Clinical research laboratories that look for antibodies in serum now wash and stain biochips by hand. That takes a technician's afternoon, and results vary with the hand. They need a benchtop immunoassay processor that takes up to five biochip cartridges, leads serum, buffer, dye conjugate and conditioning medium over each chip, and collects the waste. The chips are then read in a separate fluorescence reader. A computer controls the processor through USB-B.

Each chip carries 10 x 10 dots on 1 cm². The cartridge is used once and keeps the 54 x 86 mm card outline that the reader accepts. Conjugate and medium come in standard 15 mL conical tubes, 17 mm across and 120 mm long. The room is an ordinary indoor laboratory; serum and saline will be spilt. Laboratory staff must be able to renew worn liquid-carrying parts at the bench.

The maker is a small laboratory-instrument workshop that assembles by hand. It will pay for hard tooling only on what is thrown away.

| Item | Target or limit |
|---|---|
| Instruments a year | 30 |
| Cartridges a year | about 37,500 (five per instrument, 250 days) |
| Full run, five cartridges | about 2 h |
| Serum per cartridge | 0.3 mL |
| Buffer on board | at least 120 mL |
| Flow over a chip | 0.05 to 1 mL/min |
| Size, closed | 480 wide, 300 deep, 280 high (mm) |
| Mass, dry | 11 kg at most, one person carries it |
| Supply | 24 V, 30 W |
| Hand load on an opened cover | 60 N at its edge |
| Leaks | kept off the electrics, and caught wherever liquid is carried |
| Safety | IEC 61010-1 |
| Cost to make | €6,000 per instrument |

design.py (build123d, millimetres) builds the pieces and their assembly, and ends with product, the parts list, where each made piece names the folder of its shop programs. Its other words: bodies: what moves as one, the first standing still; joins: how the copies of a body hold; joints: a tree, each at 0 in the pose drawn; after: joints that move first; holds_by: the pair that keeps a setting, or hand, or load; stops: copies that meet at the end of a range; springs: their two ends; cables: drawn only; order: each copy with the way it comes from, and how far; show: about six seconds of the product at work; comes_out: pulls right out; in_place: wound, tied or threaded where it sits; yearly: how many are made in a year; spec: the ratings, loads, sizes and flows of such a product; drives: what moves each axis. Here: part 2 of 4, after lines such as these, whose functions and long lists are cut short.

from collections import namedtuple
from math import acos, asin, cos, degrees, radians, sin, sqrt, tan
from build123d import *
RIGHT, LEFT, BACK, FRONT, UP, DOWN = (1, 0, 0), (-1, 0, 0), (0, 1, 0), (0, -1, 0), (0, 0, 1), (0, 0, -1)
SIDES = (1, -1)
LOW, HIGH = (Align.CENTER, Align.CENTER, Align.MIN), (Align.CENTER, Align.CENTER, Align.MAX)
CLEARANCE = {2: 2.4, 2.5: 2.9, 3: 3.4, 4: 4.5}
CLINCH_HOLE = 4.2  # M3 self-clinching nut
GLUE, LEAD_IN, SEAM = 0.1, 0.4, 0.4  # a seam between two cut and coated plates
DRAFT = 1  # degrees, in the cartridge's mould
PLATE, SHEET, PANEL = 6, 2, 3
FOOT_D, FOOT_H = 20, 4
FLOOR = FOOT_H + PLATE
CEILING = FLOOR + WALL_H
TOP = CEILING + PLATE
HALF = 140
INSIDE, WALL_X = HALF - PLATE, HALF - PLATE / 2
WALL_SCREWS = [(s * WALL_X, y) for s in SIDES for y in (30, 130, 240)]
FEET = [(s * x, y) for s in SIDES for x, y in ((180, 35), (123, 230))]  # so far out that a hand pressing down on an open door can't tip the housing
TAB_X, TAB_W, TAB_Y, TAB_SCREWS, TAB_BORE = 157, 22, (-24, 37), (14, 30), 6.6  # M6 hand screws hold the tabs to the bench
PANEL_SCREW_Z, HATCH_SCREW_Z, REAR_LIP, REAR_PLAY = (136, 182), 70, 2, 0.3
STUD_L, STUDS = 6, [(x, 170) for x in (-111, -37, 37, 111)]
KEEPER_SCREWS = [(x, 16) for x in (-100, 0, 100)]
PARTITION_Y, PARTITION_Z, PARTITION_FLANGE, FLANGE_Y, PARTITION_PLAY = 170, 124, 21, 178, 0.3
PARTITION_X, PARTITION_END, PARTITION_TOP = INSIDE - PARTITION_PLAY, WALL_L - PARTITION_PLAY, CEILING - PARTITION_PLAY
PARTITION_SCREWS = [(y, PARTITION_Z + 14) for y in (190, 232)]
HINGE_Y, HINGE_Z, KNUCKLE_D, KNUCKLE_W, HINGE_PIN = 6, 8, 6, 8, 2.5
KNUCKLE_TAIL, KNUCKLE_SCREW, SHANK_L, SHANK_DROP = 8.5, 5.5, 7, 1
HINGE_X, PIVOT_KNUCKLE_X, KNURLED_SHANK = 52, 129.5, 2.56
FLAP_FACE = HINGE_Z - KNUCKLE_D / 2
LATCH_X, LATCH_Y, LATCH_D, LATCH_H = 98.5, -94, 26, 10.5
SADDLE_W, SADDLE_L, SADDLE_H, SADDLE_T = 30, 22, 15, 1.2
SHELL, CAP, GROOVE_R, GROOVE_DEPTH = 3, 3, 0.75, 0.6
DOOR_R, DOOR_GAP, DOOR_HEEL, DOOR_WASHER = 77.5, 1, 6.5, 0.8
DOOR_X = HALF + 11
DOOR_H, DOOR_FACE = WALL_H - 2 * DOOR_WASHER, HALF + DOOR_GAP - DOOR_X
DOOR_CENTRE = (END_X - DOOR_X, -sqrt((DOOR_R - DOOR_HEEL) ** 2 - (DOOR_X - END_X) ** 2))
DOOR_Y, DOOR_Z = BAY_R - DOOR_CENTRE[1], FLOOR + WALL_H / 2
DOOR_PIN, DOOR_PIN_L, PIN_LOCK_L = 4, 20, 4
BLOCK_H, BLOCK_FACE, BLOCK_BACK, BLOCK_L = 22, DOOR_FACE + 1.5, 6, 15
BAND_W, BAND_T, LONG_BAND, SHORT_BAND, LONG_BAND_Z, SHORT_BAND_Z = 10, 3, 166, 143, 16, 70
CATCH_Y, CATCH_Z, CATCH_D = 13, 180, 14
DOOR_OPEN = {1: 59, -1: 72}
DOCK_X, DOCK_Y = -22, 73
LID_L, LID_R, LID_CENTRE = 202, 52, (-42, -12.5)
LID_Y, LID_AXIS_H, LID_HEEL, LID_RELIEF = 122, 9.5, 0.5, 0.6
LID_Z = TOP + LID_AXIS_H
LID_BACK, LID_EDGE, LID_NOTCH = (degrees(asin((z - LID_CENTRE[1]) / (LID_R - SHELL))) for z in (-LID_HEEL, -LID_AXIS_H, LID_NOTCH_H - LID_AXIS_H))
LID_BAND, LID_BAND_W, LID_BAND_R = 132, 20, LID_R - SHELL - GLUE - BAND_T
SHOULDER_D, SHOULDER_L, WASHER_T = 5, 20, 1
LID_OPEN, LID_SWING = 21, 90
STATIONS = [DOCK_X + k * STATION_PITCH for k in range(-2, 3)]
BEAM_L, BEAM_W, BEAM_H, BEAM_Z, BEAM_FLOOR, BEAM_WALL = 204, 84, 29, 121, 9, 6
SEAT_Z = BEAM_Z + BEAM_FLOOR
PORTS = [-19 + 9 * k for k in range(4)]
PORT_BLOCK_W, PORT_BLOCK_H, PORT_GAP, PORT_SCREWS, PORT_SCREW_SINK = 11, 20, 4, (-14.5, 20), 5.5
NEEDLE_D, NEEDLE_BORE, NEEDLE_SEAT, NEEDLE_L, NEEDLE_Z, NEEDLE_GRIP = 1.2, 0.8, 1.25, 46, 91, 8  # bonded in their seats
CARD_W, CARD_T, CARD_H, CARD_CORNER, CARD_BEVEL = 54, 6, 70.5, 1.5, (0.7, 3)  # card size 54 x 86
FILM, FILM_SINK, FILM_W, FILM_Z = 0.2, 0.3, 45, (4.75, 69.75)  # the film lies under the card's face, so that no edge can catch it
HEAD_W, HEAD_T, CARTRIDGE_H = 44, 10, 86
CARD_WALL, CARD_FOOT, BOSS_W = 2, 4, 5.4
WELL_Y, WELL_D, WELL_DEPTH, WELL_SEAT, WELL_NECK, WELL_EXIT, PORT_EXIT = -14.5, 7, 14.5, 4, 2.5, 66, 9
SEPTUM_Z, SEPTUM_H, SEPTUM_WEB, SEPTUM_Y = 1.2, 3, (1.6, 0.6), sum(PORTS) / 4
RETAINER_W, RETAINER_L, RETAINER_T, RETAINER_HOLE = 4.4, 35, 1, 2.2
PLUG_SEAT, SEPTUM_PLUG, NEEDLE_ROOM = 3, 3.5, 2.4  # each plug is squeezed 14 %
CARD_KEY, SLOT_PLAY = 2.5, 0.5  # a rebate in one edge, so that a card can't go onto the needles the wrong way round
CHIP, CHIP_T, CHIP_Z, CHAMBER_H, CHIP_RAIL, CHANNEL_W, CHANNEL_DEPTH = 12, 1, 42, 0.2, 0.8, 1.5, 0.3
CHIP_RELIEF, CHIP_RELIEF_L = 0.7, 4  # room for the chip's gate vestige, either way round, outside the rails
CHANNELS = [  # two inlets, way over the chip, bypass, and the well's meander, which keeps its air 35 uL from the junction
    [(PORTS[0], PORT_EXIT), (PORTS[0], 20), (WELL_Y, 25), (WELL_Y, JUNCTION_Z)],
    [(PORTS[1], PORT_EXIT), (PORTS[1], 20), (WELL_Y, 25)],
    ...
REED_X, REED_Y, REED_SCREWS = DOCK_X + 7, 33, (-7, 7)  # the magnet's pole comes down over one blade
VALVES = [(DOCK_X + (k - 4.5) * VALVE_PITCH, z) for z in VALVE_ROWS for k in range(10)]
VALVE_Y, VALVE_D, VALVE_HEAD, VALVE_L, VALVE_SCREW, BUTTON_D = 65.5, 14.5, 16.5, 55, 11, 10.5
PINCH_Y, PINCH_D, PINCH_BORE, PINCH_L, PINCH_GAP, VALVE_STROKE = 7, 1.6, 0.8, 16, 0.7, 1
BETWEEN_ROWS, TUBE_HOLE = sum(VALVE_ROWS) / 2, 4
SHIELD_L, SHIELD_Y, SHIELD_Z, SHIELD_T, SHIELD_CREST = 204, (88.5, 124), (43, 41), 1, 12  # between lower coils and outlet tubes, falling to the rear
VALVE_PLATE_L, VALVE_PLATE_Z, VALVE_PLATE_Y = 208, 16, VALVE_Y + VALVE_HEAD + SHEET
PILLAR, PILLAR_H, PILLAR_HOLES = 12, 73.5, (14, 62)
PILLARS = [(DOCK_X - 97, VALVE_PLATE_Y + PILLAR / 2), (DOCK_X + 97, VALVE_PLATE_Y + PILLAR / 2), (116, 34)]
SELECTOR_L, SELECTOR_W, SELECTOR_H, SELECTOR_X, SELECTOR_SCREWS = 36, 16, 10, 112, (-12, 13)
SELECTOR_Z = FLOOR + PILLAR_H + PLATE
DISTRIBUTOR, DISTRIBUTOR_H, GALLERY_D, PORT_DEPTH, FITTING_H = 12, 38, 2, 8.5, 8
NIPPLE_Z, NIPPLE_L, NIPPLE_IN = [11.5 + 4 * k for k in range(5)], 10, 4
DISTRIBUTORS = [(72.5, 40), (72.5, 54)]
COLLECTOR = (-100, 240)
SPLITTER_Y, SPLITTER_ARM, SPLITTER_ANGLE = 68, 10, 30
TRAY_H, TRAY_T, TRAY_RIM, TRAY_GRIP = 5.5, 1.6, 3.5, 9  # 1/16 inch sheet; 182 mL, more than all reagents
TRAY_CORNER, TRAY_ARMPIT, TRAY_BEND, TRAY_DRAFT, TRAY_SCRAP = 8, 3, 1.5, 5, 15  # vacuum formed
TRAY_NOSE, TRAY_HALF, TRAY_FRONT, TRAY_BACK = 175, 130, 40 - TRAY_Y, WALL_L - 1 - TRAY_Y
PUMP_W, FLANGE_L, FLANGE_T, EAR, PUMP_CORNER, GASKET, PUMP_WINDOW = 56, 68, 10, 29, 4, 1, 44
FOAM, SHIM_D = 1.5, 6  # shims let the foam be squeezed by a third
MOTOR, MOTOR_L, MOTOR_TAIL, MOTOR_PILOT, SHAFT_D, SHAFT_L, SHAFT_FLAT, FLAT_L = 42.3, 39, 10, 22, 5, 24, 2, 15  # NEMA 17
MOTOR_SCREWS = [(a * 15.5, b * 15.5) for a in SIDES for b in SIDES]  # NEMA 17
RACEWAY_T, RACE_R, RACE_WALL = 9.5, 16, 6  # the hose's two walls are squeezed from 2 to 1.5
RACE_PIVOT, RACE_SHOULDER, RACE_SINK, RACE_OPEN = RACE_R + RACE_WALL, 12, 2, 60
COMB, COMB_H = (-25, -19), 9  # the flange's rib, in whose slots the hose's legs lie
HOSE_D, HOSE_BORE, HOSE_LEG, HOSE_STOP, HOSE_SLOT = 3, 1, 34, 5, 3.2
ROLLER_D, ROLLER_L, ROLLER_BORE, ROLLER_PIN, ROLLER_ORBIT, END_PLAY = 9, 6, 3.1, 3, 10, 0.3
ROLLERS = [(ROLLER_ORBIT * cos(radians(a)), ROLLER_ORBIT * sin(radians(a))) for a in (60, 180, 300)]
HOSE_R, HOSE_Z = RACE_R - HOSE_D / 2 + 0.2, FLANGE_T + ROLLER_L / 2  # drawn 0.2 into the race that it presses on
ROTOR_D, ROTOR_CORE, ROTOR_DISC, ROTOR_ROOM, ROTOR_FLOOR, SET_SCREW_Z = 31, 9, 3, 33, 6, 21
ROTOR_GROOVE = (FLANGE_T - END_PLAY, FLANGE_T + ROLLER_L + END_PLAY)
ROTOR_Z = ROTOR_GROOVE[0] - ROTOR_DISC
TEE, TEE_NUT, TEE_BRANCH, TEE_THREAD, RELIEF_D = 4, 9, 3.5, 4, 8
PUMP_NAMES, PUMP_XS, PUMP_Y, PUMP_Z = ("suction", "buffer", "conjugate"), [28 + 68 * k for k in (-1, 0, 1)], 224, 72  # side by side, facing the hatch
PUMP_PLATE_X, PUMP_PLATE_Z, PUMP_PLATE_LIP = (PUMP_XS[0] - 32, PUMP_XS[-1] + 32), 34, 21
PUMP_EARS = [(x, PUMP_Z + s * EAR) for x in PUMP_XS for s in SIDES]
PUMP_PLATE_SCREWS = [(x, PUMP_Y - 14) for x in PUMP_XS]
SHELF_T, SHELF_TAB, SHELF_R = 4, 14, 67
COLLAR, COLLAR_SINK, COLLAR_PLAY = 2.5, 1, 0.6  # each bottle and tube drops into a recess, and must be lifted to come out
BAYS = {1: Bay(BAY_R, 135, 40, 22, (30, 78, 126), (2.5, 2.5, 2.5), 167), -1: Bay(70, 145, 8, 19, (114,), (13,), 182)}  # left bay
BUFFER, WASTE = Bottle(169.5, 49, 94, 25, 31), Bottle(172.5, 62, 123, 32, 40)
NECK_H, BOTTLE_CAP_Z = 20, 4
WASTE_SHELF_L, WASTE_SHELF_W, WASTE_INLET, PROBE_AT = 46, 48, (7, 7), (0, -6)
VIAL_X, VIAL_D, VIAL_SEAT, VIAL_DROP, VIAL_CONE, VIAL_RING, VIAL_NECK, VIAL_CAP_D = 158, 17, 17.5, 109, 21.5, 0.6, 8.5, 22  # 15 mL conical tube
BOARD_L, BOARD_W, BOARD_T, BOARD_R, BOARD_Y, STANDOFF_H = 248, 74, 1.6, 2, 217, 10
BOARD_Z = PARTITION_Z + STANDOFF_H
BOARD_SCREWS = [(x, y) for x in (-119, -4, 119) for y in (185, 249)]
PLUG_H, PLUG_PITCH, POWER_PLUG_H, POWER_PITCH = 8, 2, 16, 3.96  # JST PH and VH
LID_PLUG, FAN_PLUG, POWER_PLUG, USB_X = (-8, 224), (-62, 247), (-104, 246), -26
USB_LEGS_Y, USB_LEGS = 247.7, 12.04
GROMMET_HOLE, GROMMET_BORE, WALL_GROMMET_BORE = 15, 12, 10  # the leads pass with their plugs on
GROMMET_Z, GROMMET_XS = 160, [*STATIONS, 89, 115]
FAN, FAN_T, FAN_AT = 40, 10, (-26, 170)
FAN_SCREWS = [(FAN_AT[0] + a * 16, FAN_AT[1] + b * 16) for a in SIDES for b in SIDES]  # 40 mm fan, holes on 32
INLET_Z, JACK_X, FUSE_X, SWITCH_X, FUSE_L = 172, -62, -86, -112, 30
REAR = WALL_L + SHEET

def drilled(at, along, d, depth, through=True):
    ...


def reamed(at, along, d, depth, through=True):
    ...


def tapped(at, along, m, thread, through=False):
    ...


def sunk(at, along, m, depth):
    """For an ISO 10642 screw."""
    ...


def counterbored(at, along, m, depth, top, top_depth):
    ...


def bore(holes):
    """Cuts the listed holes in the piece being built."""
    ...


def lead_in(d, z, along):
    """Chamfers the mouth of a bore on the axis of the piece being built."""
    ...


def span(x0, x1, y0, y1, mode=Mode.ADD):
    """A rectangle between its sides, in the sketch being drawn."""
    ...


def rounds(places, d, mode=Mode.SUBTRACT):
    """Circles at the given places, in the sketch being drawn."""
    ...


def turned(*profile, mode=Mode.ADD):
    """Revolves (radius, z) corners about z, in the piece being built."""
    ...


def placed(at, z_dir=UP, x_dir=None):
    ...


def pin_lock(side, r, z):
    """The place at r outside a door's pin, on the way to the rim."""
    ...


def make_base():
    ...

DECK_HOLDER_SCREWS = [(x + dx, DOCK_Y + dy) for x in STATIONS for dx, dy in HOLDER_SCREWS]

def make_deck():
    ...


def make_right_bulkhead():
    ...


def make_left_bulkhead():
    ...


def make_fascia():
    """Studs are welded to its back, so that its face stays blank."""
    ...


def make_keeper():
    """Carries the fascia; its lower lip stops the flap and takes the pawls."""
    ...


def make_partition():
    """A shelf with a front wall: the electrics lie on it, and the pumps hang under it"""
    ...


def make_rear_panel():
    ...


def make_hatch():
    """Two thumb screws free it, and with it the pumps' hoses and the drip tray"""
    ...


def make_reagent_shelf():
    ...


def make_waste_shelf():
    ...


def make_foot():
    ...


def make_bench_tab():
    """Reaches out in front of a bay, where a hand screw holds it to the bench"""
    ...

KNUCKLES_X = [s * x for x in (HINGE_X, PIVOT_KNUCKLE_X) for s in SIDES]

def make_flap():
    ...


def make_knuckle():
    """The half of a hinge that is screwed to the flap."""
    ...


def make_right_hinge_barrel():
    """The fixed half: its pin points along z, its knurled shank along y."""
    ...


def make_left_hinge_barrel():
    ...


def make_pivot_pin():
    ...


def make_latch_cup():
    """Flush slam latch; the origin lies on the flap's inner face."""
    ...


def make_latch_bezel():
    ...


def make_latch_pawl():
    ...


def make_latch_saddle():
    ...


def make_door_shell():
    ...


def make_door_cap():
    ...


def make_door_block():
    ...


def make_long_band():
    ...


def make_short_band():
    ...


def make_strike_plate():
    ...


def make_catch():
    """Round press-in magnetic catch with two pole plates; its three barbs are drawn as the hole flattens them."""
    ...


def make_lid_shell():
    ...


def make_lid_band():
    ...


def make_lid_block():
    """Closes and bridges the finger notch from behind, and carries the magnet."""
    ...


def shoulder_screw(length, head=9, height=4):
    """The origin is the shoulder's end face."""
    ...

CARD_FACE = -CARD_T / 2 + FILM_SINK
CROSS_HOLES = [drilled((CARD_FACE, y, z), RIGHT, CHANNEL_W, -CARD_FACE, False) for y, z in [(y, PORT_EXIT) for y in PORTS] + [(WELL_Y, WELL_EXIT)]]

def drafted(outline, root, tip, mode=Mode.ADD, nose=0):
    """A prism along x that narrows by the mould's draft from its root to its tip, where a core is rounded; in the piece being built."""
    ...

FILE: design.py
def well_core(above=1):
    """The serum well, which drains to its middle; the vent plug's seat has no draft."""
    r, neck, floor, slope = WELL_D / 2, WELL_NECK / 2, CARTRIDGE_H - WELL_DEPTH, tan(radians(DRAFT))
    end = WELL_EXIT - 1
    with BuildPart() as core:
        turned((0, CARTRIDGE_H + above), (r, CARTRIDGE_H + above), (r, CARTRIDGE_H - WELL_SEAT), (r - slope * (WELL_DEPTH - WELL_SEAT), floor),
               (neck, floor - 1.5), (neck - slope * (floor - 1.5 - end), end), (0, end))
    return Pos(0, WELL_Y) * core.part


def port_core(below=1):
    """The retainer's notch, the septum's seats and the room for the needles."""
    top = SEPTUM_Z + SEPTUM_H
    with BuildPart() as core:
        with Locations((0, SEPTUM_Y, SEPTUM_Z)):
            Box(HEAD_T, RETAINER_L + 2 * GLUE, SEPTUM_Z + below, align=HIGH)
            Box(SEPTUM_WEB[0], PORTS[-1] - PORTS[0], SEPTUM_WEB[1], align=LOW)
        with Locations(*[(0, y, SEPTUM_Z) for y in PORTS]):
            Cylinder(PLUG_SEAT / 2, SEPTUM_H, align=LOW)
        with Locations(*[(0, y, top) for y in PORTS]):
            Cone(NEEDLE_ROOM / 2, NEEDLE_ROOM / 2 - 0.1, PORT_EXIT + 1 - top, align=LOW)
    return core.part


def make_cartridge_body():
    """Thrown away after one test, and so moulded: parted at x = 0, cored from the back and in the head, with a slide for the well and one for the ports."""
    half, thick, (bevel, bevel_h) = CARD_W / 2, CARD_T / 2, CARD_BEVEL
    with BuildSketch() as outline:
        span(-half, half, 0, CARD_H)
        chamfer(outline.vertices().group_by(Axis.Y)[0], CARD_CORNER)
        span(-HEAD_W / 2, HEAD_W / 2, CARD_H, CARTRIDGE_H)
    with BuildSketch() as blade:
        span(-CARD_W, CARD_W, -CARD_H, CARD_H)
    with BuildSketch() as key:
        span(-CARD_W, CARD_KEY - half, -CARD_H, CARTRIDGE_H)
    with BuildSketch() as back:  # the retaining spring rides on the spine behind the chip
        span(CARD_KEY + 1.5 - half, half - CARD_WALL, CARD_FOOT, CARD_H - CARD_WALL)
        for y in PORTS:
            span(y - BOSS_W / 2, y + BOSS_W / 2, 0, PORT_EXIT + BOSS_W / 2, Mode.SUBTRACT)
        span(WELL_Y - BOSS_W / 2, WELL_Y + BOSS_W / 2, WELL_EXIT - BOSS_W / 2, CARD_H, Mode.SUBTRACT)
        span(PORTS[2] - CARD_WALL / 2, PORTS[2] + CARD_WALL / 2, 0, CARD_H, Mode.SUBTRACT)
        fillet(back.vertices(), 0.5)
    with BuildSketch() as hollow:
        span(WELL_Y + HEAD_T / 2, HEAD_W / 2 - CARD_WALL, CARD_H + CARD_WALL, CARTRIDGE_H - CARD_WALL)
        fillet(hollow.vertices(), 1)
    with BuildPart() as body:
        for s in SIDES:
            drafted(outline.sketch, 0, s * HEAD_T / 2)
            drafted(blade.sketch, s * HEAD_T / 2, s * thick, Mode.SUBTRACT)
        drafted(key.sketch, -thick, CARD_KEY - thick, Mode.SUBTRACT)
        for face in back.faces():
            drafted(face, thick, 0, Mode.SUBTRACT, 0.4)
        drafted(hollow.sketch, -HEAD_T / 2, HEAD_T / 2 - CARD_WALL, Mode.SUBTRACT, 0.8)
        with BuildSketch(Plane.XZ):
            Polygon((thick - bevel, 0), (thick, 0), (thick, bevel_h), align=None)
            mirror(about=Plane.YZ)
        extrude(amount=CARD_W, both=True, mode=Mode.SUBTRACT)
        with BuildSketch(Plane.YZ.offset(-thick)):
            offset(film_outline(), FILM_SINK)
        extrude(amount=FILM_SINK, mode=Mode.SUBTRACT)
        with BuildSketch(Plane.YZ.offset(CARD_FACE)):
            for line in CHANNELS:
                for a, b in zip(line, line[1:]):
                    SlotCenterPoint(((a[0] + b[0]) / 2, (a[1] + b[1]) / 2), b, CHANNEL_W)
        extrude(amount=CHANNEL_DEPTH, mode=Mode.SUBTRACT)
        with BuildSketch(Plane.YZ.offset(CARD_FACE)), Locations((PORTS[2], CHIP_Z)):
            RectangleRounded(CHIP, CHIP, 1.5)
            RectangleRounded(CHIP + 2 * CHIP_RELIEF, CHIP_RELIEF_L, 0.5)
        extrude(amount=CHAMBER_H + CHIP_T + GLUE, mode=Mode.SUBTRACT)
        add([well_core(), port_core()], mode=Mode.SUBTRACT)
        bore(CROSS_HOLES)
    return body.part


def make_chip():
    """Carries the 10 x 10 antigen dots. Its two rails lie against the film and set the chamber's height."""
    side = CHIP - 2 * GLUE
    with BuildPart() as chip:
        with BuildSketch():
            RectangleRounded(side, side, 1.5)
        extrude(amount=CHIP_T)
        with GridLocations(side - CHIP_RAIL, 1, 2, 1):
            Box(CHIP_RAIL, side - 3, CHAMBER_H, align=HIGH)
    return chip.part


def film_outline():
    with BuildSketch() as outline:
        span(-FILM_W / 2, FILM_W / 2, *FILM_Z)
        fillet(outline.vertices(), 1)
    return outline.sketch


def make_sealing_film():
    with BuildPart() as film:
        extrude(film_outline(), FILM)
    return film.part


SEPTUM_PORTS = [(0, y - SEPTUM_Y) for y in PORTS]


def make_septum():
    """Four plugs on a web, one for each port, drawn as the needles open their slits"""
    with BuildPart() as septum:
        Box(SEPTUM_WEB[0], PORTS[-1] - PORTS[0], SEPTUM_WEB[1], align=LOW)
        with Locations(*SEPTUM_PORTS):
            Cylinder(SEPTUM_PLUG / 2, SEPTUM_H, align=LOW)
            Hole(NEEDLE_D / 2)
    return septum.part


def make_septum_retainer():
    """Bonded under the septum, which it strips off the needles as the card is lifted"""
    with BuildPart() as retainer:
        with BuildSketch():
            RectangleRounded(RETAINER_W, RETAINER_L, 0.5)
            rounds(SEPTUM_PORTS, RETAINER_HOLE)
        extrude(amount=RETAINER_T)
    return retainer.part


def make_vent_plug():
    """Its flange stops on the head, two beads hold it with about 8 N, and a finger peels it out by its tab."""
    r, bead, flange, skirt = WELL_D / 2, 0.4, 1.2, WELL_SEAT - 0.5
    beads = [corner for z in (-skirt, -skirt / 2) for corner in ((r - 0.1, z), (r + bead, z + 0.6), (r + bead, z + 1.2), (r - 0.1, z + 1.5))]
    with BuildPart() as plug:
        turned((0, 0), (r - 1.2, 0), (r - 1.2, -skirt), *beads, (r - 0.1, 0), (r + 0.6, 0), (r + 0.6, flange - 0.4), (r + 0.2, flange), (0, flange))
        with BuildSketch():
            SlotCenterPoint((6, 0), (10, 0), 5)
        extrude(amount=flange - 0.4)
    return plug.part


# ---- Valves: z runs from the face into the housing, the tube along y
def make_valve_plate():
    with BuildPart() as plate:
        with BuildSketch() as outline:
            span(DOCK_X - VALVE_PLATE_L / 2, DOCK_X + VALVE_PLATE_L / 2, VALVE_PLATE_Z, FLOOR + PILLAR_H)
            fillet(outline.vertices(), 2)
            rounds(VALVES, VALVE_D + 0.3)
            rounds([(x, z + s * VALVE_SCREW) for x, z in VALVES for s in SIDES], CLEARANCE[2])
            rounds([(x, BETWEEN_ROWS) for x, z in VALVES[:10]], TUBE_HOLE)
            rounds([(x, FLOOR + z) for x, y in PILLARS[:2] for z in PILLAR_HOLES], CLEARANCE[3])
        extrude(amount=SHEET)
    return plate.part


ANVIL = PINCH_Y - PINCH_D / 2
VALVE_FLANGE = (VALVE_HEAD + SHEET, VALVE_HEAD + SHEET + 4)
PLUNGER_D, PLUNGER_L, BUTTON_T, PINCH_BAR = 7, 30, 1.5, 3


def make_valve():
    with BuildPart() as valve:
        r, stem, button = VALVE_D / 2, PLUNGER_D / 2 + 0.05, BUTTON_D / 2 + 0.1
        turned((button, 0), (r - 0.4, 0), (r, 0.4), (r, VALVE_FLANGE[1]), (7, VALVE_FLANGE[1]), (7, VALVE_L), (0, VALVE_L),
               (0, PLUNGER_L + VALVE_STROKE), (stem, PLUNGER_L + VALVE_STROKE), (stem, BUTTON_T + VALVE_STROKE), (button, BUTTON_T + VALVE_STROKE))
        with BuildSketch(Plane.XY.offset(VALVE_FLANGE[0])):
            Rectangle(VALVE_D - 0.5, 2 * VALVE_SCREW + 6)
            rounds([(0, s * VALVE_SCREW) for s in SIDES], 2)
            rounds([(0, 0)], 2 * stem)
        extrude(amount=VALVE_FLANGE[1] - VALVE_FLANGE[0])
        with BuildSketch(Plane.XY.offset(ANVIL)):
            span(-PINCH_D / 2, stem + 1, -stem - 1, stem + 1)
        extrude(amount=-1.2)
        with BuildSketch(Plane.XZ):  # the tube is stretched and laid in from the side
            rounds([(0, PINCH_Y)], PINCH_D, Mode.ADD)
            span(0, VALVE_D, PINCH_Y - 0.5, PINCH_Y + 0.5)
        extrude(amount=VALVE_D, both=True, mode=Mode.SUBTRACT)
    return valve.part


def make_plunger():
    """Drawn shut: its spring pinches the tube against the anvil."""
    with BuildPart() as plunger:
        Cylinder(BUTTON_D / 2, BUTTON_T, align=LOW)
        Cylinder(PLUNGER_D / 2, PLUNGER_L, align=LOW)
        with BuildSketch(Plane.XZ):
            span(-PINCH_D / 2 - 0.1, PLUNGER_D, ANVIL - 1.3 - VALVE_STROKE, ANVIL + PINCH_D + 0.1)
        extrude(amount=PLUNGER_D, both=True, mode=Mode.SUBTRACT)
        with BuildSketch(Plane.YZ), Locations((0, ANVIL + PINCH_GAP + PINCH_BAR / 2)):
            Circle(PINCH_BAR / 2)
        extrude(amount=PINCH_D, both=True)
    return plunger.part


def make_pinch_tube():
    """The stretch of a station's line that lies in its valve, drawn as the shut valve's bar dents it."""
    with BuildPart() as tube:
        Cylinder(PINCH_D / 2, PINCH_L)
        bore([drilled((0, 0, s * PINCH_L / 2), (0, 0, -s), PINCH_BORE, (PINCH_L - PINCH_BAR) / 2) for s in SIDES])
        with Locations((0, PINCH_D / 2 - PINCH_BORE + PINCH_BAR, 0)):
            Cylinder(PINCH_BAR, PINCH_D * 2, rotation=(0, 90, 0), mode=Mode.SUBTRACT)
    return tube.part


def make_coil_shield():
    """Keeps drips from the outlet tubes off the lower coils. Crests on its rear edge turn the water aside from the coils' leads"""
    (front, rear), (high, low) = SHIELD_Y, SHIELD_Z
    post, side, hole = VALVE_PLATE_Y + PILLAR, PILLARS[1][0] - DOCK_X - PILLAR / 2, FLOOR + PILLAR_HOLES[0]
    with BuildPart() as shield:
        with BuildSketch(Plane.YZ):
            Polygon((front, high), (rear, low), (rear, low + SHIELD_T), (front, high + SHIELD_T), align=None)
        extrude(amount=SHIELD_L / 2, both=True)
        with BuildSketch():  # room for the pillars
            for s in SIDES:
                span(s * (side - 0.5), s * SHIELD_L, 0, post)
        extrude(amount=CEILING, mode=Mode.SUBTRACT)
        with BuildSketch(Plane.XY.offset(hole - 5)):  # tabs behind the pillars
            for s in SIDES:
                span(s * (side + 0.5), s * SHIELD_L / 2, post, post + SHIELD_T)
        extrude(amount=high - hole + 5)
        with Locations(*[(x - DOCK_X, rear - SHIELD_T / 2, low + SHIELD_T / 2) for x, z in VALVES[10:]]):
            Box(SHIELD_CREST, SHIELD_T, 3.5, align=LOW)
        bore([drilled((x - DOCK_X, post + SHIELD_T, hole), FRONT, CLEARANCE[3], SHIELD_T) for x, y in PILLARS[:2]])
    return shield.part


PILLAR_BORES = [
    tapped((0, 0, 0), UP, 4, 7), tapped((0, 0, PILLAR_H), DOWN, 3, 5),
    *[tapped((0, -PILLAR / 2, z), BACK, 3, PILLAR, True) for z in PILLAR_HOLES],
]


def make_pillar():
    with BuildPart() as pillar:
        Box(PILLAR, PILLAR, PILLAR_H, align=LOW)
        bore(PILLAR_BORES)
    return pillar.part


SELECTOR_PLATE_HOLES = [
    sunk((PILLARS[2][0] - SELECTOR_X, 0, PLATE), DOWN, 3, PLATE),
    *[tapped((x, 0, PLATE), DOWN, 2, PLATE, True) for x in SELECTOR_SCREWS],
]


def make_selector_plate():
    with BuildPart() as plate:
        with BuildSketch():
            RectangleRounded(SELECTOR_L - 2, SELECTOR_W - 2, 2)
        extrude(amount=PLATE)
        bore(SELECTOR_PLATE_HOLES)
    return plate.part


SELECTOR_PORTS, SELECTOR_LEADS, FERRULE_D, FERRULE_L = (-7, 0), 9, 4, 4


def make_selector_valve():
    """3/2-way valve, 10 mm high: common port to the left, two inlets and the leads at the rear. Each port has a ferrule nut."""
    with BuildPart() as valve:
        Box(SELECTOR_L, SELECTOR_W, SELECTOR_H, align=LOW)
        chamfer(valve.edges(), 0.5)
        for at, way in [((-SELECTOR_L / 2, 0), LEFT)] + [((x, SELECTOR_W / 2), BACK) for x in SELECTOR_PORTS]:
            with Locations(Plane((*at, SELECTOR_H / 2), z_dir=way)):
                Cylinder(FERRULE_D / 2, FERRULE_L, align=LOW)
        bore([drilled((x, 0, 0), UP, 2.2, SELECTOR_H) for x in SELECTOR_SCREWS])
    return valve.part


SPLITTER_ARMS = [(0, -cos(radians(SPLITTER_ANGLE)), s * sin(radians(SPLITTER_ANGLE))) for s in SIDES] + [BACK]


def make_buffer_splitter():
    """Y connector: an arm to each selector, the stem to the buffer bottle"""
    with BuildPart() as splitter:
        Cylinder(FERRULE_D, FERRULE_D + 1, rotation=(0, 90, 0))
        with Locations(*[Plane((0, 0, 0), z_dir=way) for way in SPLITTER_ARMS]):
            Cylinder(FERRULE_D / 2, SPLITTER_ARM, align=LOW)
    return splitter.part


PORT_THREAD, FITTING_NECK = PORT_DEPTH - 2, 1


def manifold_holes(sides):
    return [
        tapped((0, 0, 0), UP, 3, 7),
        *[drilled((s * DISTRIBUTOR / 2, 0, z), (-s, 0, 0), NEEDLE_SEAT, DISTRIBUTOR / 2, False) for s in sides for z in NIPPLE_Z],
        drilled((0, 0, DISTRIBUTOR_H - PORT_DEPTH), DOWN, GALLERY_D, DISTRIBUTOR_H - PORT_DEPTH - NIPPLE_Z[0] + 0.7, False),
    ]


def manifold(sides):
    """One flat-bottomed M6 fluid port, a gallery, and five nipples on each of the given sides."""
    with BuildPart() as block:
        Box(DISTRIBUTOR, DISTRIBUTOR, DISTRIBUTOR_H, align=LOW)
        bore([drilled((0, 0, DISTRIBUTOR_H), DOWN, d, depth, False) for d, depth in ((6, PORT_THREAD), (5, PORT_DEPTH))])
        bore(manifold_holes(sides))
    return block.part


def make_distributor():
    return manifold(SIDES[:1])


def make_collector():
    """Joins all chip outlets and bypasses ahead of the suction pump"""
    return manifold(SIDES)


def make_nipple():
    with BuildPart() as nipple:
        Cylinder(NEEDLE_D / 2, NIPPLE_L, align=LOW)
        Hole(NEEDLE_BORE / 2)
    return nipple.part


def make_fitting():
    """Flangeless M6 nut with its ferrule, which seals on the port's floor."""
    with BuildPart() as nut:
        turned((0.85, -PORT_DEPTH), (2.2, -PORT_DEPTH), (2.2, -PORT_THREAD + 0.5), (3, -PORT_THREAD + 0.5), (3, FITTING_NECK), (4, FITTING_NECK),
               (4, FITTING_H), (0.85, FITTING_H))
        with Locations((0, 0, FITTING_NECK)), PolarLocations(4.2, 8):
            Cylinder(0.7, FITTING_H, align=LOW, mode=Mode.SUBTRACT)
    return nut.part


def tray_outline(inset=0, rear=0):
    """The tray's T in plan, set in from its rim, and by more at the rear."""
    side, nose = TRAY_HALF - inset, TRAY_NOSE / 2 - inset
    with BuildSketch() as outline:
        span(DOCK_X - nose, DOCK_X + nose, TRAY_FRONT + inset, TRAY_BACK / 2)
        span(-side, side, inset, TRAY_BACK - inset - rear)
        armpits = outline.vertices().group_by(Axis.Y)[1].sort_by(Axis.X)[1:3]
        fillet(outline.vertices() - armpits, TRAY_CORNER - inset)
        fillet([outline.vertices().sort_by_distance(corner)[0] for corner in armpits], TRAY_ARMPIT + inset)
    return outline.sketch


def tray_form(skin=0):
    """The forming tool, a drafted plug on its plate, with a skin of the given thickness on it."""
    rim = Plane.XY.offset(TRAY_H - skin)
    with BuildPart() as form:
        extrude(rim * tray_outline(TRAY_RIM - skin, TRAY_GRIP - TRAY_RIM), TRAY_H - TRAY_T, dir=DOWN)
        draft(form.faces().filter_by(Axis.Z, reverse=True), Plane(rim.origin, z_dir=DOWN), TRAY_DRAFT)
        with BuildSketch(rim):
            span(-TRAY_HALF - TRAY_SCRAP, TRAY_HALF + TRAY_SCRAP, TRAY_FRONT - TRAY_SCRAP, TRAY_BACK + TRAY_SCRAP)
        extrude(amount=PLATE + skin)
        plate = form.faces().filter_by(Axis.Z).sort_by(Axis.Z)[1]
        fillet(plate.inner_wires()[0].edges(), TRAY_BEND + TRAY_T - skin)
        fillet(form.faces().sort_by(Axis.Z)[0].edges(), TRAY_BEND + skin)
    return form.part


def make_drip_tray():
    """Lies under dock, valves, collector and pumps. It slides in at the hatch, by its wide rear rim, until its shoulders, at y = 0, meet the pillars"""
    with BuildPart() as tray:
        extrude(tray_outline(), TRAY_H)
        add(tray_form(TRAY_T), mode=Mode.INTERSECT)
        add(tray_form(), mode=Mode.SUBTRACT)
    return tray.part


# ---- Pumps, all: the motor's face is a pump's origin, y points upward
def pump_cutouts():
    with BuildSketch() as cutouts:
        with Locations(*[(x, PUMP_Z) for x in PUMP_XS]):
            RectangleRounded(PUMP_WINDOW, PUMP_WINDOW, 2)
        rounds(PUMP_EARS, CLINCH_HOLE, Mode.ADD)
    return cutouts.sketch


def make_pump_plate():
    """Hangs from the partition, between the hoses and their motors."""
    front, under = PUMP_Y - SHEET, PARTITION_Z - SHEET
    with BuildPart() as plate:
        with BuildSketch(Plane.YZ.offset(PUMP_PLATE_X[0])) as angle:
            span(PUMP_Y - PUMP_PLATE_LIP, PUMP_Y, PUMP_PLATE_Z, PARTITION_Z)
            span(PUMP_Y - PUMP_PLATE_LIP, front, PUMP_PLATE_Z, under, Mode.SUBTRACT)
            fillet(angle.vertices().sort_by_distance((front, under, 0))[0], SHEET)
            fillet(angle.vertices().sort_by_distance((PUMP_Y, PARTITION_Z, 0))[0], 2 * SHEET)
        extrude(amount=PUMP_PLATE_X[1] - PUMP_PLATE_X[0])
        extrude(Plane.XZ.offset(-front) * pump_cutouts(), SHEET, dir=BACK, mode=Mode.SUBTRACT)
        bore([drilled((x, y, PARTITION_Z), DOWN, CLINCH_HOLE, SHEET) for x, y in PUMP_PLATE_SCREWS])
    return plate.part


SCREW_SINK, PILOT_BORE, RACE_HOLE = 4, MOTOR_PILOT + 0.05, SHOULDER_D + 0.1
FLANGE_HOLES = [
    *[counterbored((x, y, FLANGE_T), DOWN, 3, FLANGE_T, 6, SCREW_SINK) for x, y in MOTOR_SCREWS + [(0, s * EAR) for s in SIDES]],
    *[tapped((s * RACE_PIVOT, 0, FLANGE_T), DOWN, 4, FLANGE_T, True) for s in SIDES],
    *[drilled((s * RACE_PIVOT, 0, FLANGE_T), DOWN, RACE_HOLE, RACE_SINK, False) for s in SIDES],
]
HOSE_SLOTS = [s * (RACE_R - HOSE_SLOT / 2) for s in SIDES]


def make_pump_flange():
    with BuildPart() as flange:
        with BuildSketch():
            RectangleRounded(PUMP_W, FLANGE_L, PUMP_CORNER)
            rounds([(0, 0)], PILOT_BORE)
        extrude(amount=FLANGE_T)
        with BuildSketch(Plane.XY.offset(FLANGE_T)):
            span(-PUMP_W / 2, PUMP_W / 2, *COMB)
            with Locations(*[(x, 0) for x in HOSE_SLOTS]):
                Rectangle(HOSE_SLOT, FLANGE_L, mode=Mode.SUBTRACT)
        extrude(amount=COMB_H)
        with Locations((0, 0, ROTOR_FLOOR)):
            Cylinder(ROTOR_ROOM / 2, FLANGE_T - ROTOR_FLOOR, align=LOW, mode=Mode.SUBTRACT)
        lead_in(PILOT_BORE, 0, UP)
        lead_in(ROTOR_ROOM, FLANGE_T, DOWN)
        bore(FLANGE_HOLES)
    return flange.part


def make_pump_gasket():
    """Keeps splashes from the motor's window; drawn before it is squeezed."""
    with BuildPart() as gasket:
        with BuildSketch():
            RectangleRounded(PUMP_W, FLANGE_L, PUMP_CORNER)
            RectangleRounded(MOTOR + 0.7, MOTOR + 0.7, 2, mode=Mode.SUBTRACT)
            rounds([(0, s * EAR) for s in SIDES], SHIM_D)
        extrude(amount=FOAM)
    return gasket.part


RACEWAY_HOLES = [reamed((s * RACE_PIVOT, 0, RACEWAY_T), DOWN, RACE_HOLE, RACEWAY_T) for s in SIDES]


def make_raceway():
    """Swings up about its eye, so that a hose can be laid over the rollers. A thumb presses it down until its leg meets the comb, and the lock screw goes in."""
    with BuildPart() as raceway:
        with BuildSketch() as outline:
            SlotOverall(PUMP_W, 2 * (RACE_R + RACE_WALL))
            span(-PUMP_W, PUMP_W, 0, PUMP_W, Mode.INTERSECT)
            rounds([(-RACE_PIVOT, 0)], 2 * RACE_WALL, Mode.ADD)
            span(RACE_R, PUMP_W / 2, COMB[1] + 0.1, 0)
            rounds([(0, 0)], 2 * RACE_R)
            fillet(outline.vertices().group_by(Axis.Y)[0], 2)
        extrude(amount=RACEWAY_T)
        bore(RACEWAY_HOLES)
    return raceway.part


ROTOR_HOLES = [
    *[reamed((x, y, z), way, ROLLER_PIN + 0.03, depth) for z, way, depth in ((ROTOR_Z, UP, ROTOR_DISC), (SHAFT_L, DOWN, SHAFT_L - ROTOR_GROOVE[1])) for x, y in ROLLERS],
    tapped((ROTOR_D / 2, 0, SET_SCREW_Z), LEFT, 3, ROTOR_D / 2 - SHAFT_FLAT + 0.5, True),
]


def make_short_rotor():
    """A spool, flush with the shaft's end, whose discs keep the hose on the rollers."""
    (a, b), r, core, inside = ROTOR_GROOVE, ROTOR_D / 2, ROTOR_CORE / 2, SHAFT_D / 2
    with BuildPart() as spool:
        turned((inside, SHAFT_L), (inside, ROTOR_Z + 0.3), (inside + 0.3, ROTOR_Z), (r - 0.3, ROTOR_Z), (r, ROTOR_Z + 0.3), (r, a), (core, a), (core, b), (r, b),
               (r, SHAFT_L - 0.5), (r - 0.5, SHAFT_L))
        bore(ROTOR_HOLES)
    return spool.part


def make_short_roller():
    with BuildPart() as roll:
        Cylinder(ROLLER_D / 2, ROLLER_L, align=LOW)
        chamfer(roll.edges().filter_by(GeomType.CIRCLE), 0.3)
        Hole(ROLLER_BORE / 2)
    return roll.part


def make_pump_hose():
    """Two-stop tube: its collars bear under the comb, so that the rollers can't drag it in. Drawn round where they flatten it"""
    with BuildPart() as hose:
        with BuildLine() as way:
            Line((HOSE_R, -HOSE_LEG), (HOSE_R, 0))
            ThreePointArc((HOSE_R, 0), (0, HOSE_R), (-HOSE_R, 0))
            Line((-HOSE_R, 0), (-HOSE_R, -HOSE_LEG))
        with BuildSketch(Plane((HOSE_R, -HOSE_LEG, 0), z_dir=BACK)):
            Circle(HOSE_D / 2)
            Circle(HOSE_BORE / 2, mode=Mode.SUBTRACT)
        sweep(path=way.line)
        with BuildSketch(Plane.XZ.offset(-COMB[0])):
            rounds([(s * HOSE_R, 0) for s in SIDES], HOSE_STOP, Mode.ADD)
            rounds([(s * HOSE_R, 0) for s in SIDES], HOSE_D - 0.5)
        extrude(amount=3)
    return hose.part


def make_hose_tee():
    """A barb for the hose above, a ferrule nut for the line below, and a branch along x for the relief valve."""
    with BuildPart() as tee:
        turned((0, -TEE_NUT), (FERRULE_D / 2, -TEE_NUT), (FERRULE_D / 2, -TEE), (0.6, TEE), (0.6, TEE + 2), (0.85, TEE + 2), (0.5, TEE + 4.5), (0, TEE + 4.5))
        Box(2 * TEE_BRANCH, 5.6, 2 * TEE)
        with Locations(Plane((TEE_BRANCH, 0, 0), z_dir=RIGHT)):
            Cylinder(2.5, TEE_THREAD, align=LOW)
    return tee.part


RELIEF_L = 2 * (HOSE_R - TEE_BRANCH)


def make_relief_valve():
    """Opens from a pump's outlet back to its inlet."""
    with BuildPart() as valve:
        Cylinder(RELIEF_D / 2, RELIEF_L)
        bore([drilled((0, 0, s * RELIEF_L / 2), (0, 0, -s), 5, TEE_THREAD + 1) for s in SIDES])
    return valve.part


def make_motor():
    with BuildPart() as motor:
        Box(MOTOR, MOTOR, MOTOR_L, align=HIGH)
        chamfer(motor.edges().filter_by(Axis.Z), 4)
        Cylinder(MOTOR_PILOT / 2, 2, align=LOW)
        Cylinder(16, MOTOR_L + MOTOR_TAIL, align=HIGH)
        bore([drilled((0, 0, 2), DOWN, SHAFT_D + 0.1, MOTOR_L), *[drilled((x, y, 0), DOWN, 3, 5) for x, y in MOTOR_SCREWS]])
        with Locations((0, 0, -6)):
            Cylinder(11.2, 20, align=HIGH, mode=Mode.SUBTRACT)
    return motor.part


def make_motor_shaft():
    with BuildPart() as shaft:
        r = SHAFT_D / 2
        turned((0, -MOTOR_L + 3), (r, -MOTOR_L + 3), (r, -25.9), (11, -25.9), (11, -6.1), (r, -6.1), (r, SHAFT_L - 0.4), (r - 0.4, SHAFT_L), (0, SHAFT_L))
        with Locations((SHAFT_FLAT + 1, 0, SHAFT_L)):
            Box(2, SHAFT_D, FLAT_L, align=HIGH, mode=Mode.SUBTRACT)
    return shaft.part


# ---- Bottles and tubes: the origin lies under the collar
def bottle(size):
    with BuildPart() as flask:
        r, neck, shoulder = size.d / 2, size.neck / 2, -SHELF_T - 2.5
        with BuildSketch(Plane.XZ) as section:
            with BuildLine():
                Polyline((0, -size.drop), (r, -size.drop), (r, shoulder - 1.5), (neck, shoulder), (neck, 0), (neck + COLLAR, 0), (neck + COLLAR, 2), (neck, 3), (neck, NECK_H),
                         (neck - 1.5, NECK_H), (neck - 1.5, shoulder - 1), (r - 1, shoulder - 2.5), (r - 1, 1 - size.drop), (0, 1 - size.drop), close=True)
            make_face()
            corners = section.vertices().group_by(Axis.X)
            fillet(corners[-2], 3)
            fillet(section.vertices().group_by(Axis.X)[-1], 4)
        revolve(axis=Axis.Z)
    return flask.part


def screw_cap(d, neck, rim, top, holes, bands=()):
    """A cap with a vent, and holes (x, y, d) for what goes in; it is ribbed, or smooth with grooves round it."""
    with BuildPart() as cap:
        turned((neck / 2, rim), (d / 2, rim), (d / 2, top + 0.7), (d / 2 - 0.8, top + 1.5), (0, top + 1.5), (0, top), (neck / 2, top))
        for z in bands:
            turned((d / 2, z - 0.8), (d / 2 - 0.4, z), (d / 2, z + 0.8), mode=Mode.SUBTRACT)
        if not bands:
            with Locations((0, 0, rim + 2)), PolarLocations(d / 2 + 0.15, 24):
                Cylinder(0.5, top, align=LOW, mode=Mode.SUBTRACT)
        bore([drilled((x, y, top), UP, size, 1.5) for x, y, size in holes + [(-neck / 2 + 3, 0, 0.8)]])
    return cap.part


def make_buffer_bottle():
    return bottle(BUFFER)


def make_waste_bottle():
    return bottle(WASTE)


def make_buffer_cap():
    return screw_cap(BUFFER.cap, BUFFER.neck, BOTTLE_CAP_Z, NECK_H, [(0, 0, 2)], (8, 12, 16))


def make_waste_cap():
    return screw_cap(WASTE.cap, WASTE.neck, BOTTLE_CAP_Z, NECK_H, [(*WASTE_INLET, 2), (*PROBE_AT, 8.2)])


def make_vial_cap():
    return screw_cap(VIAL_CAP_D, VIAL_D, VIAL_RING, VIAL_NECK, [(0, 0, 2)])


def make_vial():
    with BuildPart() as vial:
        r, cone = VIAL_D / 2, VIAL_CONE - VIAL_DROP
        turned((0, -VIAL_DROP), (2, -VIAL_DROP), (r - 0.7, cone), (r, -SHELF_T), (r, 0), (r + 1.5, 0), (r + 1.5, VIAL_RING), (r, VIAL_RING), (r, VIAL_NECK),
               (r - 1, VIAL_NECK), (r - 1, -SHELF_T), (r - 1.7, cone), (1.3, 1 - VIAL_DROP), (0, 1 - VIAL_DROP))
        with Locations(*[(0, -r, cone + 3 + 6 * k) for k in range(13)]):  # graduation
            Box(6, 1.8, 0.4, mode=Mode.SUBTRACT)
    return vial.part


# ---- Electrics, all
def make_control_board():
    with BuildPart() as board:
        with BuildSketch():
            RectangleRounded(BOARD_L, BOARD_W, BOARD_R)
            rounds([(x, y - BOARD_Y) for x, y in BOARD_SCREWS], 3.2)
            rounds([(USB_X + s * USB_LEGS / 2, USB_LEGS_Y - BOARD_Y) for s in SIDES], 2.3)
            rounds([(POWER_PLUG[0] + s * POWER_PITCH / 2, POWER_PLUG[1] - BOARD_Y) for s in SIDES], 1.7)
        extrude(amount=BOARD_T)
    return board.part


def plug(pins, pitch=PLUG_PITCH, depth=4.5, height=PLUG_H):
    """A keyed header with its plug in it."""
    with BuildPart() as mated:
        Box(pins * pitch + 1.9, depth, 0.75 * height, align=LOW)
        Box(pins * pitch + 1, depth - 1, height, align=LOW)
        with Locations((0, -depth / 2, 2)):
            Box(1.5, 1, height, align=LOW, mode=Mode.SUBTRACT)
    return mated.part


def make_usb_socket():
    """USB-B; the origin is under its mouth."""
    with BuildPart() as socket:
        Box(12, 16, 11, align=(Align.CENTER, Align.MAX, Align.MIN))
        with BuildSketch(Plane.XZ), Locations((0, 5.5)):
            Rectangle(8.5, 7.8)
            Rectangle(5.6, 3.2, mode=Mode.SUBTRACT)
        extrude(amount=9, mode=Mode.SUBTRACT)
    return socket.part


def grommet(inside, hole, wall):
    with BuildPart() as eye:
        r, lip = hole / 2, min(hole / 6, 1.5)
        turned((inside / 2, -lip), (r + lip, -lip), (r + lip, 0), (r, 0), (r, wall), (r + lip, wall), (r + lip, wall + lip), (inside / 2, wall + lip))
    return eye.part


def make_fan():
    with BuildPart() as fan:
        with BuildSketch():
            RectangleRounded(FAN, FAN, 3)
            rounds([(x - FAN_AT[0], z - FAN_AT[1]) for x, z in FAN_SCREWS], CLEARANCE[3])
            rounds([(0, 0)], FAN - 2)
            Circle(9)
        extrude(amount=FAN_T)
        with PolarLocations(14, 4, 45):
            Box(11, 1.5, 1.5, align=LOW)
        with Locations((0, 0, FAN_T / 2 + 0.5)), PolarLocations(13, 7):
            Box(10, 8, 0.8, rotation=(35, 0, 0))
    return fan.part


def make_rocker_switch():
    with BuildPart() as switch:
        Box(21, 15, 2, align=LOW)
        Box(19, 12.7, 11, align=HIGH)
        Box(7.8, 4.8, 17, align=HIGH)
        with BuildSketch(Plane.XZ):
            Polygon((-8.3, 2), (8.3, 2), (8.3, 5), (-8.3, 3), align=None)
        extrude(amount=5, both=True)
    return switch.part


def make_jack():
    with BuildPart() as jack:
        turned((2.8, 2), (5, 2), (5, 0), (4, 0), (4, -8), (3.25, -8), (3.25, -13), (0, -13), (0, 0), (1, 0), (1, -7), (2.8, -7))
    return jack.part


def make_fuse_holder():
    with BuildPart() as holder:
        turned((0, 6), (5, 6), (5, 2), (7.5, 2), (7.5, 0), (6, 0), (6, -12), (5, -12), (5, -FUSE_L), (0, -FUSE_L))
        with Locations((0, 0, 6)):
            Box(8, 1.2, 3, mode=Mode.SUBTRACT)
    return holder.part


SENSOR_L, SENSOR_IN, PROBE_H, PROBE_THREAD, DETECTOR = 20, 5, 11, 8, (22, 8, 21)


def make_card_sensor():
    with BuildPart() as sensor:
        turned((0, -SENSOR_IN), (2, -SENSOR_IN), (2, SENSOR_L - SENSOR_IN), (0, SENSOR_L - SENSOR_IN))
        hexagon(6, 0, 2)
    return sensor.part

def make_level_probe():
    """Drawn with the lead's keyed plug in its socket; unplugged, the cap goes to the sink with it."""
    with BuildPart() as probe:
        turned((0, -32), (3, -29), (3, -PROBE_THREAD), (4, -PROBE_THREAD), (4, 0), (5.5, 0), (5.5, 3), (0, 3))
        with Locations((0, 0, PROBE_H - PLUG_H)):
            add(plug(3))
    return probe.part


DETECTOR_EYES = [(-12, -12), (-12, -5)]  # buffer and conjugate


def make_bubble_detector():
    """The origin is its screw hole."""
    with BuildPart() as detector:
        with BuildSketch():
            span(PILLAR / 2 - DETECTOR[0], PILLAR / 2, 5 - DETECTOR[2], 5)
            rounds([(0, 0)], 3.2)
            rounds(DETECTOR_EYES, 1.8)
        extrude(amount=DETECTOR[1])
    return detector.part


def make_reed_switch():
    with BuildPart() as reed:
        with BuildSketch():
            RectangleRounded(23, 10, 1)
            rounds([(x, 0) for x in REED_SCREWS], 2.2)
        extrude(amount=4)
    return reed.part


# ---- Standard parts
def hexagon(flats, z, height, mode=Mode.ADD):
    with BuildSketch(Plane.XY.offset(z)) as section:
        RegularPolygon(flats / 2, 6, major_radius=False)
    extrude(section.sketch, height, mode=mode)


def cap_screw(m, length):
    """ISO 4762"""
    head, key = {2: (3.8, 1.5), 2.5: (4.5, 2), 3: (5.5, 2.5), 4: (7, 3)}[m]
    with BuildPart() as screw:
        turned((0, -length), (m / 2, -length), (m / 2, 0), (head / 2, 0), (head / 2, 0.9 * m), (head / 2 - 0.1 * m, m), (0, m))
        hexagon(key, m, -0.55 * m, Mode.SUBTRACT)
    return screw.part


def sunk_screw(m, length):
    """ISO 10642"""
    with BuildPart() as screw:
        turned((0, -length), (m / 2, -length), (m / 2, -0.62 * m), (1.12 * m, 0), (0, 0))
        hexagon({2.5: 1.5, 3: 2, 4: 2.5}[m], 0, -0.44 * m, Mode.SUBTRACT)
    return screw.part


def button_screw(m, length):
    """ISO 7380"""
    with BuildPart() as screw:
        turned((0, -length), (m / 2, -length), (m / 2, 0), (0.95 * m, 0), (0.95 * m, 0.1 * m), (0.75 * m, 0.35 * m), (0.42 * m, 0.55 * m), (0, 0.55 * m))
        hexagon({3: 2, 4: 2.5}[m], 0.55 * m, -0.33 * m, Mode.SUBTRACT)
    return screw.part


def make_thumb_screw():
    """DIN 653"""
    with BuildPart() as screw:
        turned((0, -8), (1.5, -8), (1.5, 0), (6, 0), (6, 2.5), (0, 2.5))
        with PolarLocations(6.1, 30):
            Cylinder(0.35, 2.5, align=LOW, mode=Mode.SUBTRACT)
    return screw.part


def make_lock_screw():
    """A shoulder screw with a knurled head."""
    with BuildPart() as screw:
        add(shoulder_screw(RACE_SHOULDER, 12, 5))
        with Locations((0, 0, RACE_SHOULDER)), PolarLocations(6.1, 30):
            Cylinder(0.35, 5, align=LOW, mode=Mode.SUBTRACT)
    return screw.part


def pin(d, length, align=LOW):
    with BuildPart() as rod:
        Cylinder(d / 2, length, align=align)
        chamfer(rod.edges().filter_by(GeomType.CIRCLE), 0.1 * d)
    return rod.part


def ring(inside, outside, height, align=LOW):
    with BuildPart() as washer:
        Cylinder(outside / 2, height, align=align)
        Hole(inside / 2)
    return washer.part


def nut(m, flats, height):
    with BuildPart() as hexnut:
        hexagon(flats, 0, height)
        Hole(m / 2)
    return hexnut.part


def make_lock_nut():
    with BuildPart() as lock:
        hexagon(5.5, 0, 2.4)
        turned((0, 2.4), (2.6, 2.4), (2.2, 4), (0, 4))
        Hole(1.5)
    return lock.part


def make_weld_stud():
    with BuildPart() as stud:
        turned((0, 0), (1.5, 0), (1.5, STUD_L - 0.3), (1.2, STUD_L), (0, STUD_L))
    return stud.part


def make_clinch_nut():
    with BuildPart() as clinch:
        turned((1.5, -0.9), (CLINCH_HOLE / 2, -0.9), (CLINCH_HOLE / 2, 0), (3.15, 0), (3.15, 1.5), (1.5, 1.5))
    return clinch.part


# ---- Places
FACING = lambda y: Plane.XZ.offset(-y).location  # a flat piece that stands across the housing, its rear face at y
UPRIGHT = lambda x: Plane.YZ.offset(x).location  # a flat piece that stands along it, its left face at x
LID = Pos(DOCK_X, LID_Y, LID_Z) * Rot(-LID_OPEN, 0, 0)
DOORS = {s: Pos(s * DOOR_X, DOOR_Y, DOOR_Z) * Rot(0, 0, s * DOOR_OPEN[s]) * Rot(0, 90 - 90 * s, 0) for s in SIDES}
FREE_EDGE = Pos(0, 2 * DOOR_CENTRE[1], 0) * Rot(180, 0, 0)
CARDS = [Pos(x, DOCK_Y, SEAT_Z) for x in STATIONS]
PORT_BLOCK_Z = BEAM_Z - PORT_GAP - PORT_BLOCK_H
VALVE_PLACES = [placed((x, VALVE_Y, z), BACK, RIGHT) for x, z in VALVES]
MANIFOLDS = [placed((x, y, FLOOR), UP, LEFT) for x, y in DISTRIBUTORS] + [placed((*COLLECTOR, PARTITION_Z), DOWN, RIGHT)]
NIPPLE_ROWS = [*MANIFOLDS, MANIFOLDS[2] * Rot(0, 0, 180)]
HEADS = [placed((x, PUMP_Y + GASKET, PUMP_Z), BACK, LEFT) for x in PUMP_XS]
TEES = [head * placed((s * HOSE_R, -HOSE_LEG - TEE, HOSE_Z), BACK, (-s, 0, 0)) for head in HEADS for s in SIDES]  # each pump's inlet, then its outlet
LATCHES = [Pos(s * LATCH_X, LATCH_Y, FLAP_FACE) for s in SIDES]
SELECTORS = [Pos(SELECTOR_X, PILLARS[2][1], SELECTOR_Z + k * SELECTOR_H) for k in (1, 0)]
SPLITTER = Pos(SELECTOR_X + SELECTOR_PORTS[1], SPLITTER_Y, SELECTOR_Z + SELECTOR_H)
DETECTOR_AT = (PILLARS[2][0], PILLARS[2][1] + PILLAR / 2 + DETECTOR[1], FLOOR + PILLAR_HOLES[1])
VIALS = [Pos(VIAL_X, y, BAYS[1].shelf - COLLAR_SINK) for y in BAYS[1].holes[::2]]
BUFFER_AT, WASTE_AT = Pos(BUFFER.x, BAYS[1].y, BAYS[1].shelf - COLLAR_SINK), Pos(-WASTE.x, BAYS[-1].y, BAYS[-1].shelf - COLLAR_SINK)
BOARD_TOP = BOARD_Z + BOARD_T
PLUG_TOP = BOARD_TOP + PLUG_H

if __name__ == "__main__":
    sunk3x12, button3x8, button3x16 = sunk_screw(3, 12), button_screw(3, 8), button_screw(3, 16)
    cap3x16, cap2x5, cap2x10 = cap_screw(3, 16), cap_screw(2, 5), cap_screw(2, 10)
    knuckle, distributor, nut3, clinch_nut, plug2, plug3 = make_knuckle(), make_distributor(), nut(3, 5.5, 2.4), make_clinch_nut(), plug(2), plug(3)

    def copies(piece, places):
        return [place * piece for place in places]

    def on_board(spots):
        return [Pos(x, y, BOARD_TOP) for x, y in spots]

    def on_heads(spots, z):
        return [head * Pos(x, y, z) for head in HEADS for x, y in spots]

    def lid_axis(x):
        """On the lid's axis at x each side of the middle, z pointing inward."""
        return [placed((DOCK_X + s * x, LID_Y, LID_Z), (-s, 0, 0)) for s in SIDES]

    assembly = Compound(children=[
        Pos(0, 0, FOOT_H) * make_base(),  # Base-1
        Pos(0, 0, CEILING) * make_deck(),  # Deck-1
        UPRIGHT(INSIDE) * make_right_bulkhead(),  # Right bulkhead-1
        UPRIGHT(-HALF) * make_left_bulkhead(),  # Left bulkhead-1
        *copies(sunk3x12, [placed((x, y, FOOT_H), DOWN) for x, y in WALL_SCREWS]),  # Base screw
        *copies(sunk3x12, [Pos(x, y, TOP) for x, y in WALL_SCREWS + DECK_HOLDER_SCREWS]),  # Deck screw
        *copies(make_foot(), [Pos(x, y, FOOT_H) for x, y in FEET]),  # Foot
        *copies(make_bench_tab(), [Pos(s * TAB_X, 0, FOOT_H - PANEL) for s in SIDES]),  # Bench tab
        *copies(sunk_screw(4, 8), [placed((s * TAB_X, y, FOOT_H - PANEL), DOWN) for s in SIDES for y in TAB_SCREWS]),  # Tab screw
        FACING(PANEL) * make_fascia(),  # Fascia-1
        Pos(0, 0, 0) * make_keeper(),  # Keeper-1
        *copies(make_weld_stud(), [placed((x, PANEL, z), BACK) for x, z in STUDS]),  # Fascia stud
        *copies(nut3, [placed((x, PANEL + SHEET, z), BACK) for x, z in STUDS]),  # Fascia nut
        *copies(clinch_nut, [placed((x, y, CEILING - SHEET), DOWN) for x, y in KEEPER_SCREWS]),  # Keeper nut
        *copies(sunk_screw(3, 10), [Pos(x, y, TOP) for x, y in KEEPER_SCREWS]),  # Keeper screw
        Pos(0, 0, 0) * make_partition(),  # Partition-1
        *copies(clinch_nut, [placed((s * (PARTITION_X - SHEET), y, z), (-s, 0, 0)) for s in SIDES for y, z in PARTITION_SCREWS]),  # Partition nut
        *copies(sunk_screw(3, 10), [placed((s * HALF, y, z), (s, 0, 0)) for s in SIDES for y, z in PARTITION_SCREWS]),  # Partition screw
        *copies(grommet(GROMMET_BORE, GROMMET_HOLE, SHEET), [placed((x, PARTITION_Y, GROMMET_Z), BACK) for x in GROMMET_XS]),  # Grommet
        placed((-HALF, BAYS[-1].holes[0], BAYS[-1].hole_z), RIGHT) * grommet(WALL_GROMMET_BORE, BAYS[-1].hole_d[0], PLATE),  # Wall grommet-1
        FACING(REAR) * make_rear_panel(),  # Rear panel-1
        *copies(button3x8, [placed((s * WALL_X, REAR, z), BACK) for s in SIDES for z in PANEL_SCREW_Z]),  # Rear screw
        FACING(REAR) * make_hatch(),  # Hatch-1
        *copies(make_thumb_screw(), [placed((s * WALL_X, REAR, HATCH_SCREW_Z), BACK) for s in SIDES]),  # Thumb screw

        Pos(HALF, BAYS[1].y, BAYS[1].shelf - SHELF_T) * make_reagent_shelf(),  # Reagent shelf-1
        placed((-HALF, BAYS[-1].y, BAYS[-1].shelf - SHELF_T), UP, LEFT) * make_waste_shelf(),  # Waste shelf-1
        *copies(cap2x10, [placed((s * INSIDE, bay.y + k * bay.screws, bay.shelf - SHELF_T / 2), (-s, 0, 0)) for s, bay in BAYS.items() for k in SIDES]),  # Shelf screw
        BUFFER_AT * make_buffer_bottle(),  # Buffer bottle-1
        BUFFER_AT * make_buffer_cap(),  # Buffer cap-1
        WASTE_AT * make_waste_bottle(),  # Waste bottle-1
        WASTE_AT * make_waste_cap(),  # Waste cap-1
        WASTE_AT * Pos(*PROBE_AT, NECK_H + 1.5) * make_level_probe(),  # Level probe-1
        WASTE_AT * placed((*PROBE_AT, NECK_H), DOWN) * nut(8, 13, 4),  # Probe nut-1
        *copies(make_vial(), [place * Rot(0, 0, turn) for place, turn in zip(VIALS, (15, 90))]),  # Conical tube
        *copies(make_vial_cap(), VIALS),  # Tube cap

        Pos(0, 0, FLAP_FACE - PANEL) * make_flap(),  # Flap-1
        *copies(knuckle, [Pos(x, HINGE_Y, HINGE_Z) for x in KNUCKLES_X[:2]]),  # Hinge knuckle
        *copies(knuckle, [Pos(x, HINGE_Y, HINGE_Z) for x in KNUCKLES_X[2:]]),  # Pivot knuckle
        placed((HINGE_X + KNUCKLE_W, HINGE_Y, HINGE_Z), LEFT, UP) * make_right_hinge_barrel(),  # Right hinge barrel-1
        placed((-HINGE_X - KNUCKLE_W, HINGE_Y, HINGE_Z), RIGHT, UP) * make_left_hinge_barrel(),  # Left hinge barrel-1
        *copies(make_pivot_pin(), [placed((s * INSIDE, HINGE_Y, HINGE_Z), (-s, 0, 0)) for s in SIDES]),  # Pivot pin
        *copies(sunk_screw(2.5, 6), [placed((x, HINGE_Y - KNUCKLE_SCREW, FLAP_FACE - PANEL), DOWN) for x in KNUCKLES_X]),  # Flap screw
        *copies(make_latch_cup(), LATCHES),  # Latch cup
        *copies(make_latch_pawl(), LATCHES),  # Latch pawl
        *copies(make_latch_bezel(), LATCHES),  # Latch bezel
        *copies(make_latch_saddle(), LATCHES),  # Latch saddle
        *copies(cap_screw(4, 5), [place * Pos(0, 0, SADDLE_H) for place in LATCHES]),  # Latch screw

        *copies(make_door_shell(), [door * Pos(*DOOR_CENTRE) for door in DOORS.values()]),  # Door shell
        *copies(make_door_cap(), [DOORS[s] * Pos(0, 0, s * k * (DOOR_H - CAP) / 2) for s in SIDES for k in SIDES]),  # Door cap
        *copies(make_door_block(), [DOORS[s] * Pos(0, 0, s * k * (DOOR_H - BLOCK_H - 2 * CAP) / 2) * edge for s in SIDES for k in SIDES for edge in (Pos(), FREE_EDGE)]),  # Door block
        *copies(make_long_band(), [DOORS[s] * Pos(*DOOR_CENTRE, s * k * LONG_BAND_Z) for s in SIDES for k in SIDES]),  # Long band
        *copies(make_short_band(), [DOORS[s] * Pos(*DOOR_CENTRE, s * k * SHORT_BAND_Z) for s in SIDES for k in SIDES]),  # Short band
        *copies(make_strike_plate(), [DOORS[s] * placed((BLOCK_FACE, CATCH_Y - DOOR_Y, s * (CATCH_Z - DOOR_Z)), LEFT, BACK) for s in SIDES]),  # Strike plate
        *copies(make_catch(), [placed((s * HALF, CATCH_Y, CATCH_Z), (s, 0, 0), BACK) for s in SIDES]),  # Magnetic catch
        *copies(pin(DOOR_PIN, DOOR_PIN_L), [Pos(s * DOOR_X, DOOR_Y, z) for z in (FOOT_H, TOP - DOOR_PIN_L) for s in SIDES]),  # Door pin
        *copies(pin(3, PIN_LOCK_L, HIGH), [pin_lock(s, DOOR_PIN / 2 + PIN_LOCK_L, z + PLATE / 2).location for z in (FOOT_H, CEILING) for s in SIDES]),  # Pin lock
        *copies(ring(4.3, 9, DOOR_WASHER), [Pos(s * DOOR_X, DOOR_Y, FLOOR) for s in SIDES]),  # Door washer

        LID * UPRIGHT(0) * Pos(*LID_CENTRE) * make_lid_shell(),  # Lid shell-1
        LID * UPRIGHT(0) * Pos(*LID_CENTRE) * Rot(0, 0, LID_BACK + 2 + LID_BAND / 2) * make_lid_band(),  # Lid band-1
        LID * make_lid_block(),  # Lid block-1
